Our laboratory customers fill well plates with multichannel pipettes and need something to draw from. We want a disposable 100 ml reagent reservoir: an open trough that stands on the bench, holds one liquid and is then thrown away.

1. It holds 100 ml with the level at least 3 mm below the point where it would first spill.
2. Rows of 8 or 12 pipette tips at 9 mm pitch reach the bottom together. Twelve tips span 99 mm between outer centres; tip collars are up to 8.8 mm in diameter.
3. With 1 ml left, the liquid is still at least 1.5 mm deep under all twelve tips.
4. The user can read 25, 50 and 100 ml to within 10%.
5. Left- and right-handed users can pour leftovers into a bottle or tube with a 27 mm bore.
6. It stands without rocking. Tips pressing down with 2 N, anywhere along the row, do not push the bottom onto the bench.
7. It can be carried full. A 5 N squeeze between finger and thumb anywhere on the outside leaves no lasting dent.
8. It fits within 160 x 95 mm on the bench and 36 mm in height.
9. It weighs no more than 13 g empty, since all of it becomes waste.
10. Ten go in one bag, in a stack no taller than 120 mm. Each lifts off alone, by hand.
11. It is used once, at 4 to 60 °C, with water, buffers, ethanol up to 70% or dilute bleach. It is sterilised in the sealed bag by 25 kGy of radiation.
12. We need 1,000,000 a year.

## Design

## What the numbers ask for

Full, the reservoir weighs 112 g, or 1.1 N, so the liquid itself is a small load. Four other demands shape it:

- **The last millilitre.** It must stand 1.5 mm deep along a 99 mm row, so the bottom has to be a narrow, level line.
- **13 g.** This allows only a very thin wall.
- **Ten in 120 mm.** Ten loose reservoirs 32.5 mm high would stand 325 mm. They must nest, at a pitch of at most (120 - 32.5) / 9 = 9.7 mm.
- **Handling.** The thin wall must take 2 N from the tips and a 5 N squeeze.

## Choosing the trough, the skin and the stack

| Choice | Option | Sized at the brief's limits | Result |
|---|---|---|---|
| Floor | Flat, upright walls | Liquid about 32 mm deep at most, so 1 ml of the 100 is 0.3 mm deep | Fails need 3 |
| Floor | One V from rim to bottom | Holds about 110 ml at 160 x 95 x 36 mm, so 100 ml takes about 15% more sheet, about 14 g | Fails need 9 |
| Floor | Steep walls above a shallow V | 100 ml in 144 x 84 x 32.5 mm | Chosen |
| Body | Injection-moulded trough on feet | Trough skin of 12,400 mm² at 0.8 mm is 10.4 g, leaving 2.6 g for feet, rim and stacking stops | Possible, little margin |
| Body | One formed sheet: trough, rim, skirt and flange | 12.4 g complete | Chosen |
| Stack | Tapered walls only | Nothing stops them wedging | Fails need 10 |
| Stack | Same stops, all packed the same way round | Stops with draft slip into the hollow ones above; stops that hold would need an undercut | Will not release from a rigid tool |
| Stack | Stops with draft, every second reservoir turned half round | Pitch 9 mm | Chosen |

## A keel for twelve tips

The mouth is 116 x 54 mm. The side walls lean 10° down to a crease 16.5 mm above the bench. From there two slopes meet in a V of about 115°, with a 3 mm round along the keel.

The level part of the keel is 104.9 mm long, so it runs 2.9 mm past each outer tip centre. A row with 8.8 mm collars is 107.8 mm long and clears the end walls, which lean 7°.

One millilitre along this keel fills a section of about 9.5 mm². In this V that is 2.0 mm deep.

The keel's underside lies 1.2 mm above the bench, so the reservoir stands on its flange and does not rock on the keel. The V also works as a beam:

- Two slopes 28.7 mm wide, 0.4 mm thick and 15.5 mm high give I = 2 x 0.4 x 28.7 x 15.5² / 12 = 460 mm⁴.
- With 2 N in the middle of a 108 mm span and E = 2,000 N/mm², the sag is 2 x 108³ / (48 x 2,000 x 460) = 0.06 mm.

## Reading and pouring

The trough holds 25, 50 and 100 ml at heights of 13.1, 18.1 and 26.8 mm. Each height has a 76 mm long mark on one side:

- The 25 ml mark is a bead raised 0.3 mm on the floor slope.
- The other two are ledges sunk 0.4 mm into the steep wall. Their backs lean 1°, so they release from the tool.

A groove crosses each of the four corners, so either hand has one to pour from. It starts about 3 mm below the rim at the trough's corner and rises outward at 10°. Its crest is 1.6 mm below the rim and 4.1 mm above the 100 ml level. At the lip it is about 6 mm wide, which suits a 27 mm bore.

## Holding up a thin skin

The trough hangs from a rounded rim 3.5 mm wide, and a skirt carries the rim down to the flange. A plain skirt this thin gives easily under a finger, so it is folded:

- Four corner posts stand 3 mm proud of it, 12 mm wide at the top and wider at the foot. They also give the pouring grooves something to cross.
- Six ribs stand 2.2 mm proud, two on each long side and one on each end. On the long sides they leave 17 mm of plain skirt between them at the foot.

The folds alone do not save the long sides. Half way up, a 5 N squeeze on 0.8 mm sheet is estimated to give 24 to 26 MPa, against a yield of about 25. Bending stress falls with the square of thickness, so the sheet is 0.9 mm: 26 x (0.8 / 0.9)² = 21 MPa.

## Nesting without wedging

Four flat-topped lugs, 9 mm high, set the pitch. Two wrap the feet of the posts on one long side. The other two stand 40 mm either side of the middle on the opposite side, in the bays between rib and post. When the next reservoir is turned half round, its flat flange lies over all four tops.

Posts and skirt have 6° of draft. At 9 mm pitch this leaves 9 x sin 6° = 0.94 mm for the wall, so even unthinned 0.9 mm sheet near the rim has room, but only 0.04 mm. The sheet's thickness tolerance must be agreed to fit this, or the draft increased. Lugs 8 mm high would leave only 0.84 mm. With 4° there would be only 0.68 mm at the largest pitch allowed.

## Material and forming

| Piece | Count | Material | Process |
|---|---|---|---|
| Reservoir | 1 | White high-impact polystyrene (HIPS) | 0.9 mm sheet, plug-assisted vacuum forming over a raised tool, die-cut in place |

HIPS forms easily, is stiff at 60 °C and tolerates the radiation dose and the listed liquids for one use. Plain polystyrene is more likely to crack at the trimming die or under a squeeze. Ordinary polypropylene loses toughness after irradiation and is harder to form evenly.

The skin area is about 29,600 mm² and the trimmed outline 12,000 mm², a ratio of 2.5. That thins 0.9 mm sheet to 0.36 mm. Some sheet is drawn in from the margin, so the design wall is 0.4 mm. Mass is 29,600 x 0.4 x 0.00105 = 12.4 g.

A million a year suits a roll-fed line. Eight cells, in two rows of four, need 125,000 strokes. Forming asks for:

- **One gauge.** Every feature is a fold in the sheet.
- **Draft.** The lugs have 3°; the only steeper faces are the backs and ends of the ledges, which are 0.4 mm deep.
- **Rounds.** The top edges have 1.3 mm outside, which leaves 0.9 mm on the tool, one sheet thickness.
- **A modest draw.** The trough is 30.9 mm deep and 54 mm wide, a ratio of 0.57.
- **A flat flange.** Its 9 mm corners suit a punch and die.

The only bought item in the product is the rolled sheet.

## From sheet to bag

Nothing is assembled. The line heats, forms, cools and trims the sheet. The second row of cells is turned half round, so a stacker that takes from the two rows in turn builds the alternating stack. Ten are bagged, sealed and irradiated.

## Check against the brief

| Need | Verdict |
|---|---|
| 1. 100 ml, 3 mm below spilling | Met: 4.1 mm |
| 2. Tip rows | Met for tips that reach 31 mm below the rim: 104.9 mm of level keel for 99 mm |
| 3. Last 1 ml | Met: 2.0 mm deep |
| 4. Readings within 10% | To be tested; the heights are worked from the trough's shape, and wall thickness shifts them slightly |
| 5. Pouring | To be tested for drips |
| 6. Tips and rocking | Sag met: 0.06 mm against a 1.2 mm gap. Flange flatness and local dents to be tested |
| 7. Carried full; 5 N squeeze anywhere | Carrying: open, as it spills at a small tilt. Squeeze: not shown. The estimate is 21 MPa half way up the long sides, against a yield of about 25, but a wall of 0.36 mm instead of 0.4 gives 26, and yield falls towards 60 °C. Work out both for the thinnest skirt before release; if it yields, the long sides need deeper or closer ribs. Posts and ends are estimated at 16 MPa or less; all to be tested |
| 8. Size | Met: 144 x 84 x 32.5 mm |
| 9. Mass | Not yet shown: 12.4 g as drawn, but an average wall of 0.42 mm already reaches 13 g. To be checked by weighing formed parts; if they are over, less sheet must be drawn in from the margin |
| 10. Stack | Height met: 32.5 + 9 x 9 = 113.5 mm. Single release to be tested |
| 11. Liquids, heat, radiation | To be tested on formed parts |
| 12. Volume | Met by an eight-cell tool at 125,000 strokes a year |

I accept these trade-offs, except the two marked open:

- The long sides are still the weakest place to squeeze. Stiffening them this far costs 1.4 g more waste than 0.8 mm sheet would.
- A reservoir put back the same way round misses the lugs, sinks further and can stick.
- Filled to 100 ml, it spills when tilted a little over 3° toward a corner. Open: if it slops in a carrying trial, the grooves' crests or the whole rim must be raised.
- The wall is thinnest in the trough's bottom corners and at the foot of the skirt, so these are the places to check for pinholes.
- The keel is 30.9 mm below the rim. Shorter tips reach it only if the pipette head fits into the mouth. Open: the buyer must be asked for the shortest tips and their pipette heads; if those do not reach, the trough must be made shallower and wider.

design.py (build123d, millimetres) builds the pieces and their assembly, and ends with product, the parts list, where each made piece names the folder of its shop programs. Its other words: bodies: what moves as one, the first standing still; order: each copy with the way it comes from, and how far; yearly: how many are made in a year; spec: the ratings, loads, sizes and flows of such a product; fills: oil, gas, sand, potting or vacuum in a vessel, not drawn.

FILE: design.py
from functools import cache
from math import atan, degrees, hypot, radians, tan

from build123d import *


# The sheet stays near its gauge on the rim and thins in deep corners; it is drawn with one wall
SHEET, WALL = 0.9, 0.4
HEIGHT = 32.5
FLANGE_L, FLANGE_W, FLANGE_R = 144, 84, 9

TOP_L, TOP_W, CORNER_R, DRAFT = 129, 67, 3.5, 6
POST_W, POST_LEAN = 12, 5
RECESS, FLANK = 3, 30
RIM_W = 3.5

# Stiffening ribs: two on each side and one on each end
RIB_PITCH, RIB_H, END_RIB_H = 41, 28, 26
RIB_FOOT, RIB_PROUD, RIB_LEAN, RIB_R = 24, 2.2, 7, 6

LUG_H, LUG_PROUD, LUG_REACH, LUG_LEAN, LUG_DRAFT = 9, 1, 11, 20, 3
FAR_LUG_X, FAR_LUG_W = 40, 8

# Trough: steep walls down to a crease, then a V whose keel takes a whole row of pipette tips
SIDE_DRAFT, END_DRAFT, CREASE_Z = 10, 7, 16.5
KEEL_Z, KEEL_R = 1, 3  # apex and round of the V
SPOUT_DEPTH, SPOUT_RISE, SPOUT_FLANK, SPOUT_R = 3.6, 10, 45, 2

# Graduations on the far wall: the heights at which the trough holds 25, 50 and 100 ml
LEVEL_25, LEVEL_50, LEVEL_100 = 13.1, 18.1, 26.8
MARK_L, BEAD_H, BEAD_R = 76, 0.3, 1
# The upper two are ledges sunk into the steep wall, whose backs run out with draft
LEDGE_W, LEDGE_DRAFT = 0.4, 1

# Rounds: top edges and lugs, ribs and posts, trough corners, and the foot of the skirt.
# On the tool's side each is at least one SHEET
EDGE_R, BLEND_R, TROUGH_R, FOOT_R = 1.3, 2, 2, 0.5


def run(rise, angle):
    return rise * tan(radians(angle))


FOOT_L, FOOT_W = (top + 2 * run(HEIGHT, DRAFT) for top in (TOP_L, TOP_W))
FOOT_CORNER_R = CORNER_R + run(HEIGHT, DRAFT)
MOUTH_L, MOUTH_W = (top - 2 * (RECESS + RIM_W) for top in (TOP_L, TOP_W))


def wall_y(z):
    """Half the width of the trough between its steep walls."""
    return MOUTH_W / 2 - run(HEIGHT - z, SIDE_DRAFT)


FLOOR_SLOPE = (CREASE_Z - KEEL_Z) / wall_y(CREASE_Z)
FLOOR_Z = KEEL_Z + KEEL_R * (hypot(1, FLOOR_SLOPE) - 1)  # the lowest line that the liquid reaches


def skirt(width, turn):
    """The foot of one skirt panel: x along it, y up it, z outward."""
    foot = width / 2 - RECESS + run(HEIGHT, DRAFT)
    return Rot(Z=turn) * Pos(Y=-foot) * Rot(X=90 - DRAFT)


def sharp_edges(part, low, high):
    """The edges between two heights that are not yet rounded."""
    normals = {}
    for face in part.faces():
        for edge in face.edges():
            if low - 0.01 < edge.center().Z < high + 0.01:
                normals.setdefault(edge, []).append(face.normal_at(edge @ 0.5))
    return ShapeList(edge for edge, n in normals.items() if n[0].get_angle(n[-1]) > 5)


def panel(foot, height, lean, depth, flank, shoulder_r=0):
    """A trapezoid with sloping flanks: a rib, or the bay between two posts."""
    low, high = foot / 2 + run(2, lean), foot / 2 - run(height, lean)
    with BuildPart() as pad:
        with BuildSketch() as outline:
            Polygon((-low, -2), (low, -2), (high, height), (-high, height), align=None)
            if shoulder_r:
                fillet(outline.vertices().group_by(Axis.Y)[-1], shoulder_r)
        extrude(amount=depth)
        draft(pad.faces().filter_by(Plane.XY, reverse=True), Plane.XY, flank)
    return pad.part


def lugs():
    """Four flat-topped blocks: one round the foot of each near post, and two in the far bay."""
    length, width = FOOT_L + 2 * LUG_PROUD, FOOT_W + 2 * LUG_PROUD
    with BuildPart() as blocks:
        with BuildSketch():
            RectangleRounded(length, width, CORNER_R)
        extrude(amount=LUG_H, taper=LUG_DRAFT)
        for size, plane in ((length, Plane.XZ), (width, Plane.YZ)):
            low = size / 2 - LUG_REACH
            high = low + run(LUG_H, LUG_LEAN)
            with BuildSketch(plane):
                Polygon((-low, 0), (low, 0), (high, LUG_H), (-high, LUG_H), align=None)
            extrude(amount=length, both=True, mode=Mode.SUBTRACT)
        split(bisect_by=Plane.XZ, keep=Keep.TOP)  # the near pair
        with BuildSketch():
            with Locations([(x, (width - FAR_LUG_W) / 2) for x in (-FAR_LUG_X, FAR_LUG_X)]):
                Rectangle(FAR_LUG_W, FAR_LUG_W)
        extrude(amount=LUG_H, taper=LUG_DRAFT)
        fillet(sharp_edges(blocks.part, 1, LUG_H), EDGE_R)
    return blocks.part


def trough():
    """The room that the liquid fills."""
    top = HEIGHT + 2
    with BuildPart() as room:
        with BuildSketch(Plane.YZ) as section:
            Polygon((0, KEEL_Z), (wall_y(CREASE_Z), CREASE_Z), (wall_y(top), top),
                    (-wall_y(top), top), (-wall_y(CREASE_Z), CREASE_Z), align=None)
            fillet(section.vertices().sort_by(Axis.Y)[:3], KEEL_R)
        extrude(amount=MOUTH_L / 2, both=True)
        draft(room.faces().filter_by(Plane.YZ), Plane.XY.offset(HEIGHT), -END_DRAFT)
        fillet(sharp_edges(room.part, 0, HEIGHT), TROUGH_R)
    return room.part


def spouts():
    """Four round-bottomed V grooves that rise from the trough's corners across the posts."""
    root = Pos(MOUTH_L / 2, MOUTH_W / 2, HEIGHT - SPOUT_DEPTH) * Rot(Z=-45) * Rot(X=90 + SPOUT_RISE)
    high = 2 * SPOUT_DEPTH
    with BuildPart() as grooves:
        with BuildSketch(Plane(root)) as section:
            Polygon((0, 0), (run(high, SPOUT_FLANK), high), (-run(high, SPOUT_FLANK), high), align=None)
            fillet(section.vertices().sort_by(Axis.Y)[0], SPOUT_R)
        extrude(amount=POST_W, both=True)
        mirror(about=Plane.XZ)
        mirror(about=Plane.YZ)
    return grooves.part


def graduated(solid, inset):
    """Adds a bead on the floor and two ledges in the wall to a solid whose top lies inset under the top face."""
    floor = Pos(0, (LEVEL_25 - KEEL_Z) / FLOOR_SLOPE, LEVEL_25) * Rot(X=degrees(atan(FLOOR_SLOPE)))
    with BuildPart() as bead:
        with Locations(floor * Pos(Z=BEAD_H - BEAD_R - inset)):
            Cylinder(BEAD_R, MARK_L, rotation=(0, 90, 0))
        fillet(bead.edges().filter_by(GeomType.CIRCLE), FOOT_R)
    with BuildPart() as ledges:
        with Locations([Pos(0, wall_y(z) + LEDGE_W + inset, z - inset) * Rot(X=-LEDGE_DRAFT)
                        for z in (LEVEL_50, LEVEL_100)]):
            Box(MARK_L + 2 * inset, 3, 6, align=(Align.CENTER, Align.MAX, Align.MIN))
        fillet(ledges.edges(), FOOT_R + inset)
    return solid + bead.part - ledges.part


@cache
def form():
    """The solid whose top is the reservoir's top face."""
    with BuildPart() as body:
        with BuildSketch():
            RectangleRounded(FOOT_L, FOOT_W, FOOT_CORNER_R)
        extrude(amount=HEIGHT, taper=DRAFT)

        # Bays between the posts, and the ribs in them
        post_foot = POST_W + run(RECESS, FLANK) + run(HEIGHT, POST_LEAN)
        for length, width, turn, rib_h, places in ((TOP_L, TOP_W, 0, RIB_H, (-RIB_PITCH / 2, RIB_PITCH / 2)),
                                                   (TOP_W, TOP_L, 90, END_RIB_H, (0,))):
            with Locations(skirt(width, turn), skirt(width, turn + 180)):
                add(panel(length - 2 * post_foot, HEIGHT + 2, -POST_LEAN, RECESS + 1, -FLANK), mode=Mode.SUBTRACT)
                with Locations([(x, 0) for x in places]):
                    add(panel(RIB_FOOT, rib_h, RIB_LEAN, RIB_PROUD, FLANK, RIB_R))

        # Flange, before it is trimmed
        with BuildSketch(Plane.XY.offset(WALL)):
            Rectangle(FLANGE_L + 10, FLANGE_W + 10)
        extrude(amount=-5)
        fillet(sharp_edges(body.part, 1, HEIGHT - 1), BLEND_R)

        # Lugs, and the round where the walls meet the flange
        add(lugs())
        fillet(sharp_edges(body.part, 1, LUG_H), FOOT_R)
        fillet(sharp_edges(body.part, WALL, WALL).filter_by(lambda e: e.length < FLANGE_W), FOOT_R)

        # Trough and spouts; the spouts' diagonal lips are rounded first, then the whole rim
        add([trough(), spouts()], mode=Mode.SUBTRACT)
        lips = sharp_edges(body.part, HEIGHT, HEIGHT).filter_by(GeomType.LINE)
        fillet(lips.filter_by(lambda e: e.length > RECESS and abs((e % 0.5).X * (e % 0.5).Y) > 0.4), SPOUT_R)
        fillet(sharp_edges(body.part, CREASE_Z, HEIGHT), EDGE_R)
    return body.part


@cache
def underside():
    """The solid under the sheet: the shape of the forming tool."""
    return graduated(offset(form(), -WALL), WALL)


def make_reservoir():
    """One formed skin, trimmed round the flange."""
    top, under = graduated(form(), 0), underside()
    with BuildPart() as reservoir:
        add(top)
        with BuildSketch(Plane.XY.offset(-1)):
            RectangleRounded(FLANGE_L, FLANGE_W, FLANGE_R)
        extrude(amount=HEIGHT + 2, mode=Mode.INTERSECT)
        add(under, mode=Mode.SUBTRACT)
    return reservoir.part


if __name__ == "__main__":
    reservoir = make_reservoir()
    assembly = Compound(children=[
        Location() * reservoir,  # Reservoir-1
    ])

EMPTY_G, FILL_ML = 12.4, 100
EMPTY_N, FULL_N = (round(grams * 9.81e-3, 2) for grams in (EMPTY_G, EMPTY_G + FILL_ML))
KEPT_ML = {0: FILL_ML, 3.5: FILL_ML, 10: 57, 15: 35, 30: 8, 60: 0, 90: 0}  # at each tilt toward a corner, in degrees
AT_POST = [(TOP_L - POST_W) / 2, TOP_W / 2 + run(HEIGHT / 2, DRAFT), HEIGHT / 2]
AT_SIDE = [0, TOP_W / 2 - RECESS + run(HEIGHT / 2, DRAFT), HEIGHT / 2]
AT_END = [TOP_L / 2 - RECESS + RIB_PROUD + run(HEIGHT / 2, DRAFT), 0, HEIGHT / 2]
AT_KEEL = [0, 0, FLOOR_Z]
TIPS, TIP_PITCH = 12, 9  # a multichannel pipette; the level keel runs on about 3 past each end of its row
AT_LAST_TIP = [(TIPS - 1) * TIP_PITCH / 2, 0, FLOOR_Z]
# The fingers belong just under the rim: the walls are stiffest there, and no nested reservoir lies behind them
GRIP_DOWN = LUG_H / 2
POST_GRIP = [(TOP_L - POST_W) / 2, TOP_W / 2 + run(GRIP_DOWN, DRAFT), HEIGHT - GRIP_DOWN]
END_GRIP = [TOP_L / 2 - RECESS + run(GRIP_DOWN, DRAFT), 0, HEIGHT - GRIP_DOWN]

product = {
    "name": "Disposable reagent reservoir, 100 ml",
    "yearly": 1000000,
    "pieces": {"Reservoir": {"folder": "reservoir", "material": "HIPS", "finish": "white plastic"}},
    "bodies": {"reservoir": ["Reservoir-1"]},
    "order": [{"put": ["Reservoir-1"]}],
    "fills": [{"in": "Reservoir-1", "of": "water", "litres": FILL_ML / 1000}],
    "spec": {
        "size": [FLANGE_L, FLANGE_W, HEIGHT],
        "grams": EMPTY_G,  # as sold, without liquid
        "mates": [],  # one open trough without wells, so no pitch of its own; its footprint fits no deck nest
        "wetted": ["Reservoir-1"],
        "meets": ["water", "ethanol", "bleach"],  # ethanol to 70% and dilute bleach, for one use only
        "range_c": [4, 60],
        "loads": [
            {"on": "Reservoir-1", "newtons": 2, "way": [0, 0, -1], "at": AT_KEEL},  # pipette tips
            {"on": "Reservoir-1", "newtons": 2, "way": [0, 0, -1], "at": AT_LAST_TIP},  # a row that lands askew
            {"on": "Reservoir-1", "newtons": 5, "way": [0, -1, 0], "at": AT_POST},  # a grip across the posts
            {"on": "Reservoir-1", "newtons": 5, "way": [0, -1, 0], "at": AT_SIDE},  # a grip across the long sides
            {"on": "Reservoir-1", "newtons": 5, "way": [-1, 0, 0], "at": AT_END},  # a grip across the ends
        ],
        # Nothing on it moves, so "mate" names what each act meets, though none of them seats in it
        "acts": [
            {"act": "take off the stack", "mate": "nested reservoir, turned half round", "grip": "Reservoir-1",
             "at": POST_GRIP, "by": ["weight", "suction"], "source": "usual value",
             "curve": [[0, 0], [1, 1], [LUG_H, 0.3], [HEIGHT, EMPTY_N], [40, EMPTY_N]]},
            {"act": "lift", "mate": "bench", "grip": "Reservoir-1", "at": POST_GRIP,
             "by": ["weight"], "source": "worked",
             "curve": [[0, 0], [1, EMPTY_N], [50, EMPTY_N]]},
            {"act": "dip twelve tips to the keel", "mate": "tip 200", "hold": "Reservoir-1", "at": AT_KEEL,
             "by": ["the stiffness of the V floor"], "source": "worked",
             "curve": [[0, 0], [HEIGHT - FLOOR_Z, 0], [HEIGHT - FLOOR_Z + 0.1, 2]]},
            {"act": "carry it full", "mate": "bench", "grip": "Reservoir-1", "at": END_GRIP,
             "by": ["weight", "liquid"], "source": "worked",
             "curve": [[0, 0], [1, FULL_N], [50, FULL_N]]},
            {"act": "pour off at a corner", "mate": "bottle", "grip": "Reservoir-1", "at": POST_GRIP,
             "by": ["weight", "liquid"], "source": "worked",
             "curve": [[tilt, round(FULL_N * (EMPTY_G + ml) / (EMPTY_G + FILL_ML), 2)] for tilt, ml in KEPT_ML.items()]},
        ],
    },
}
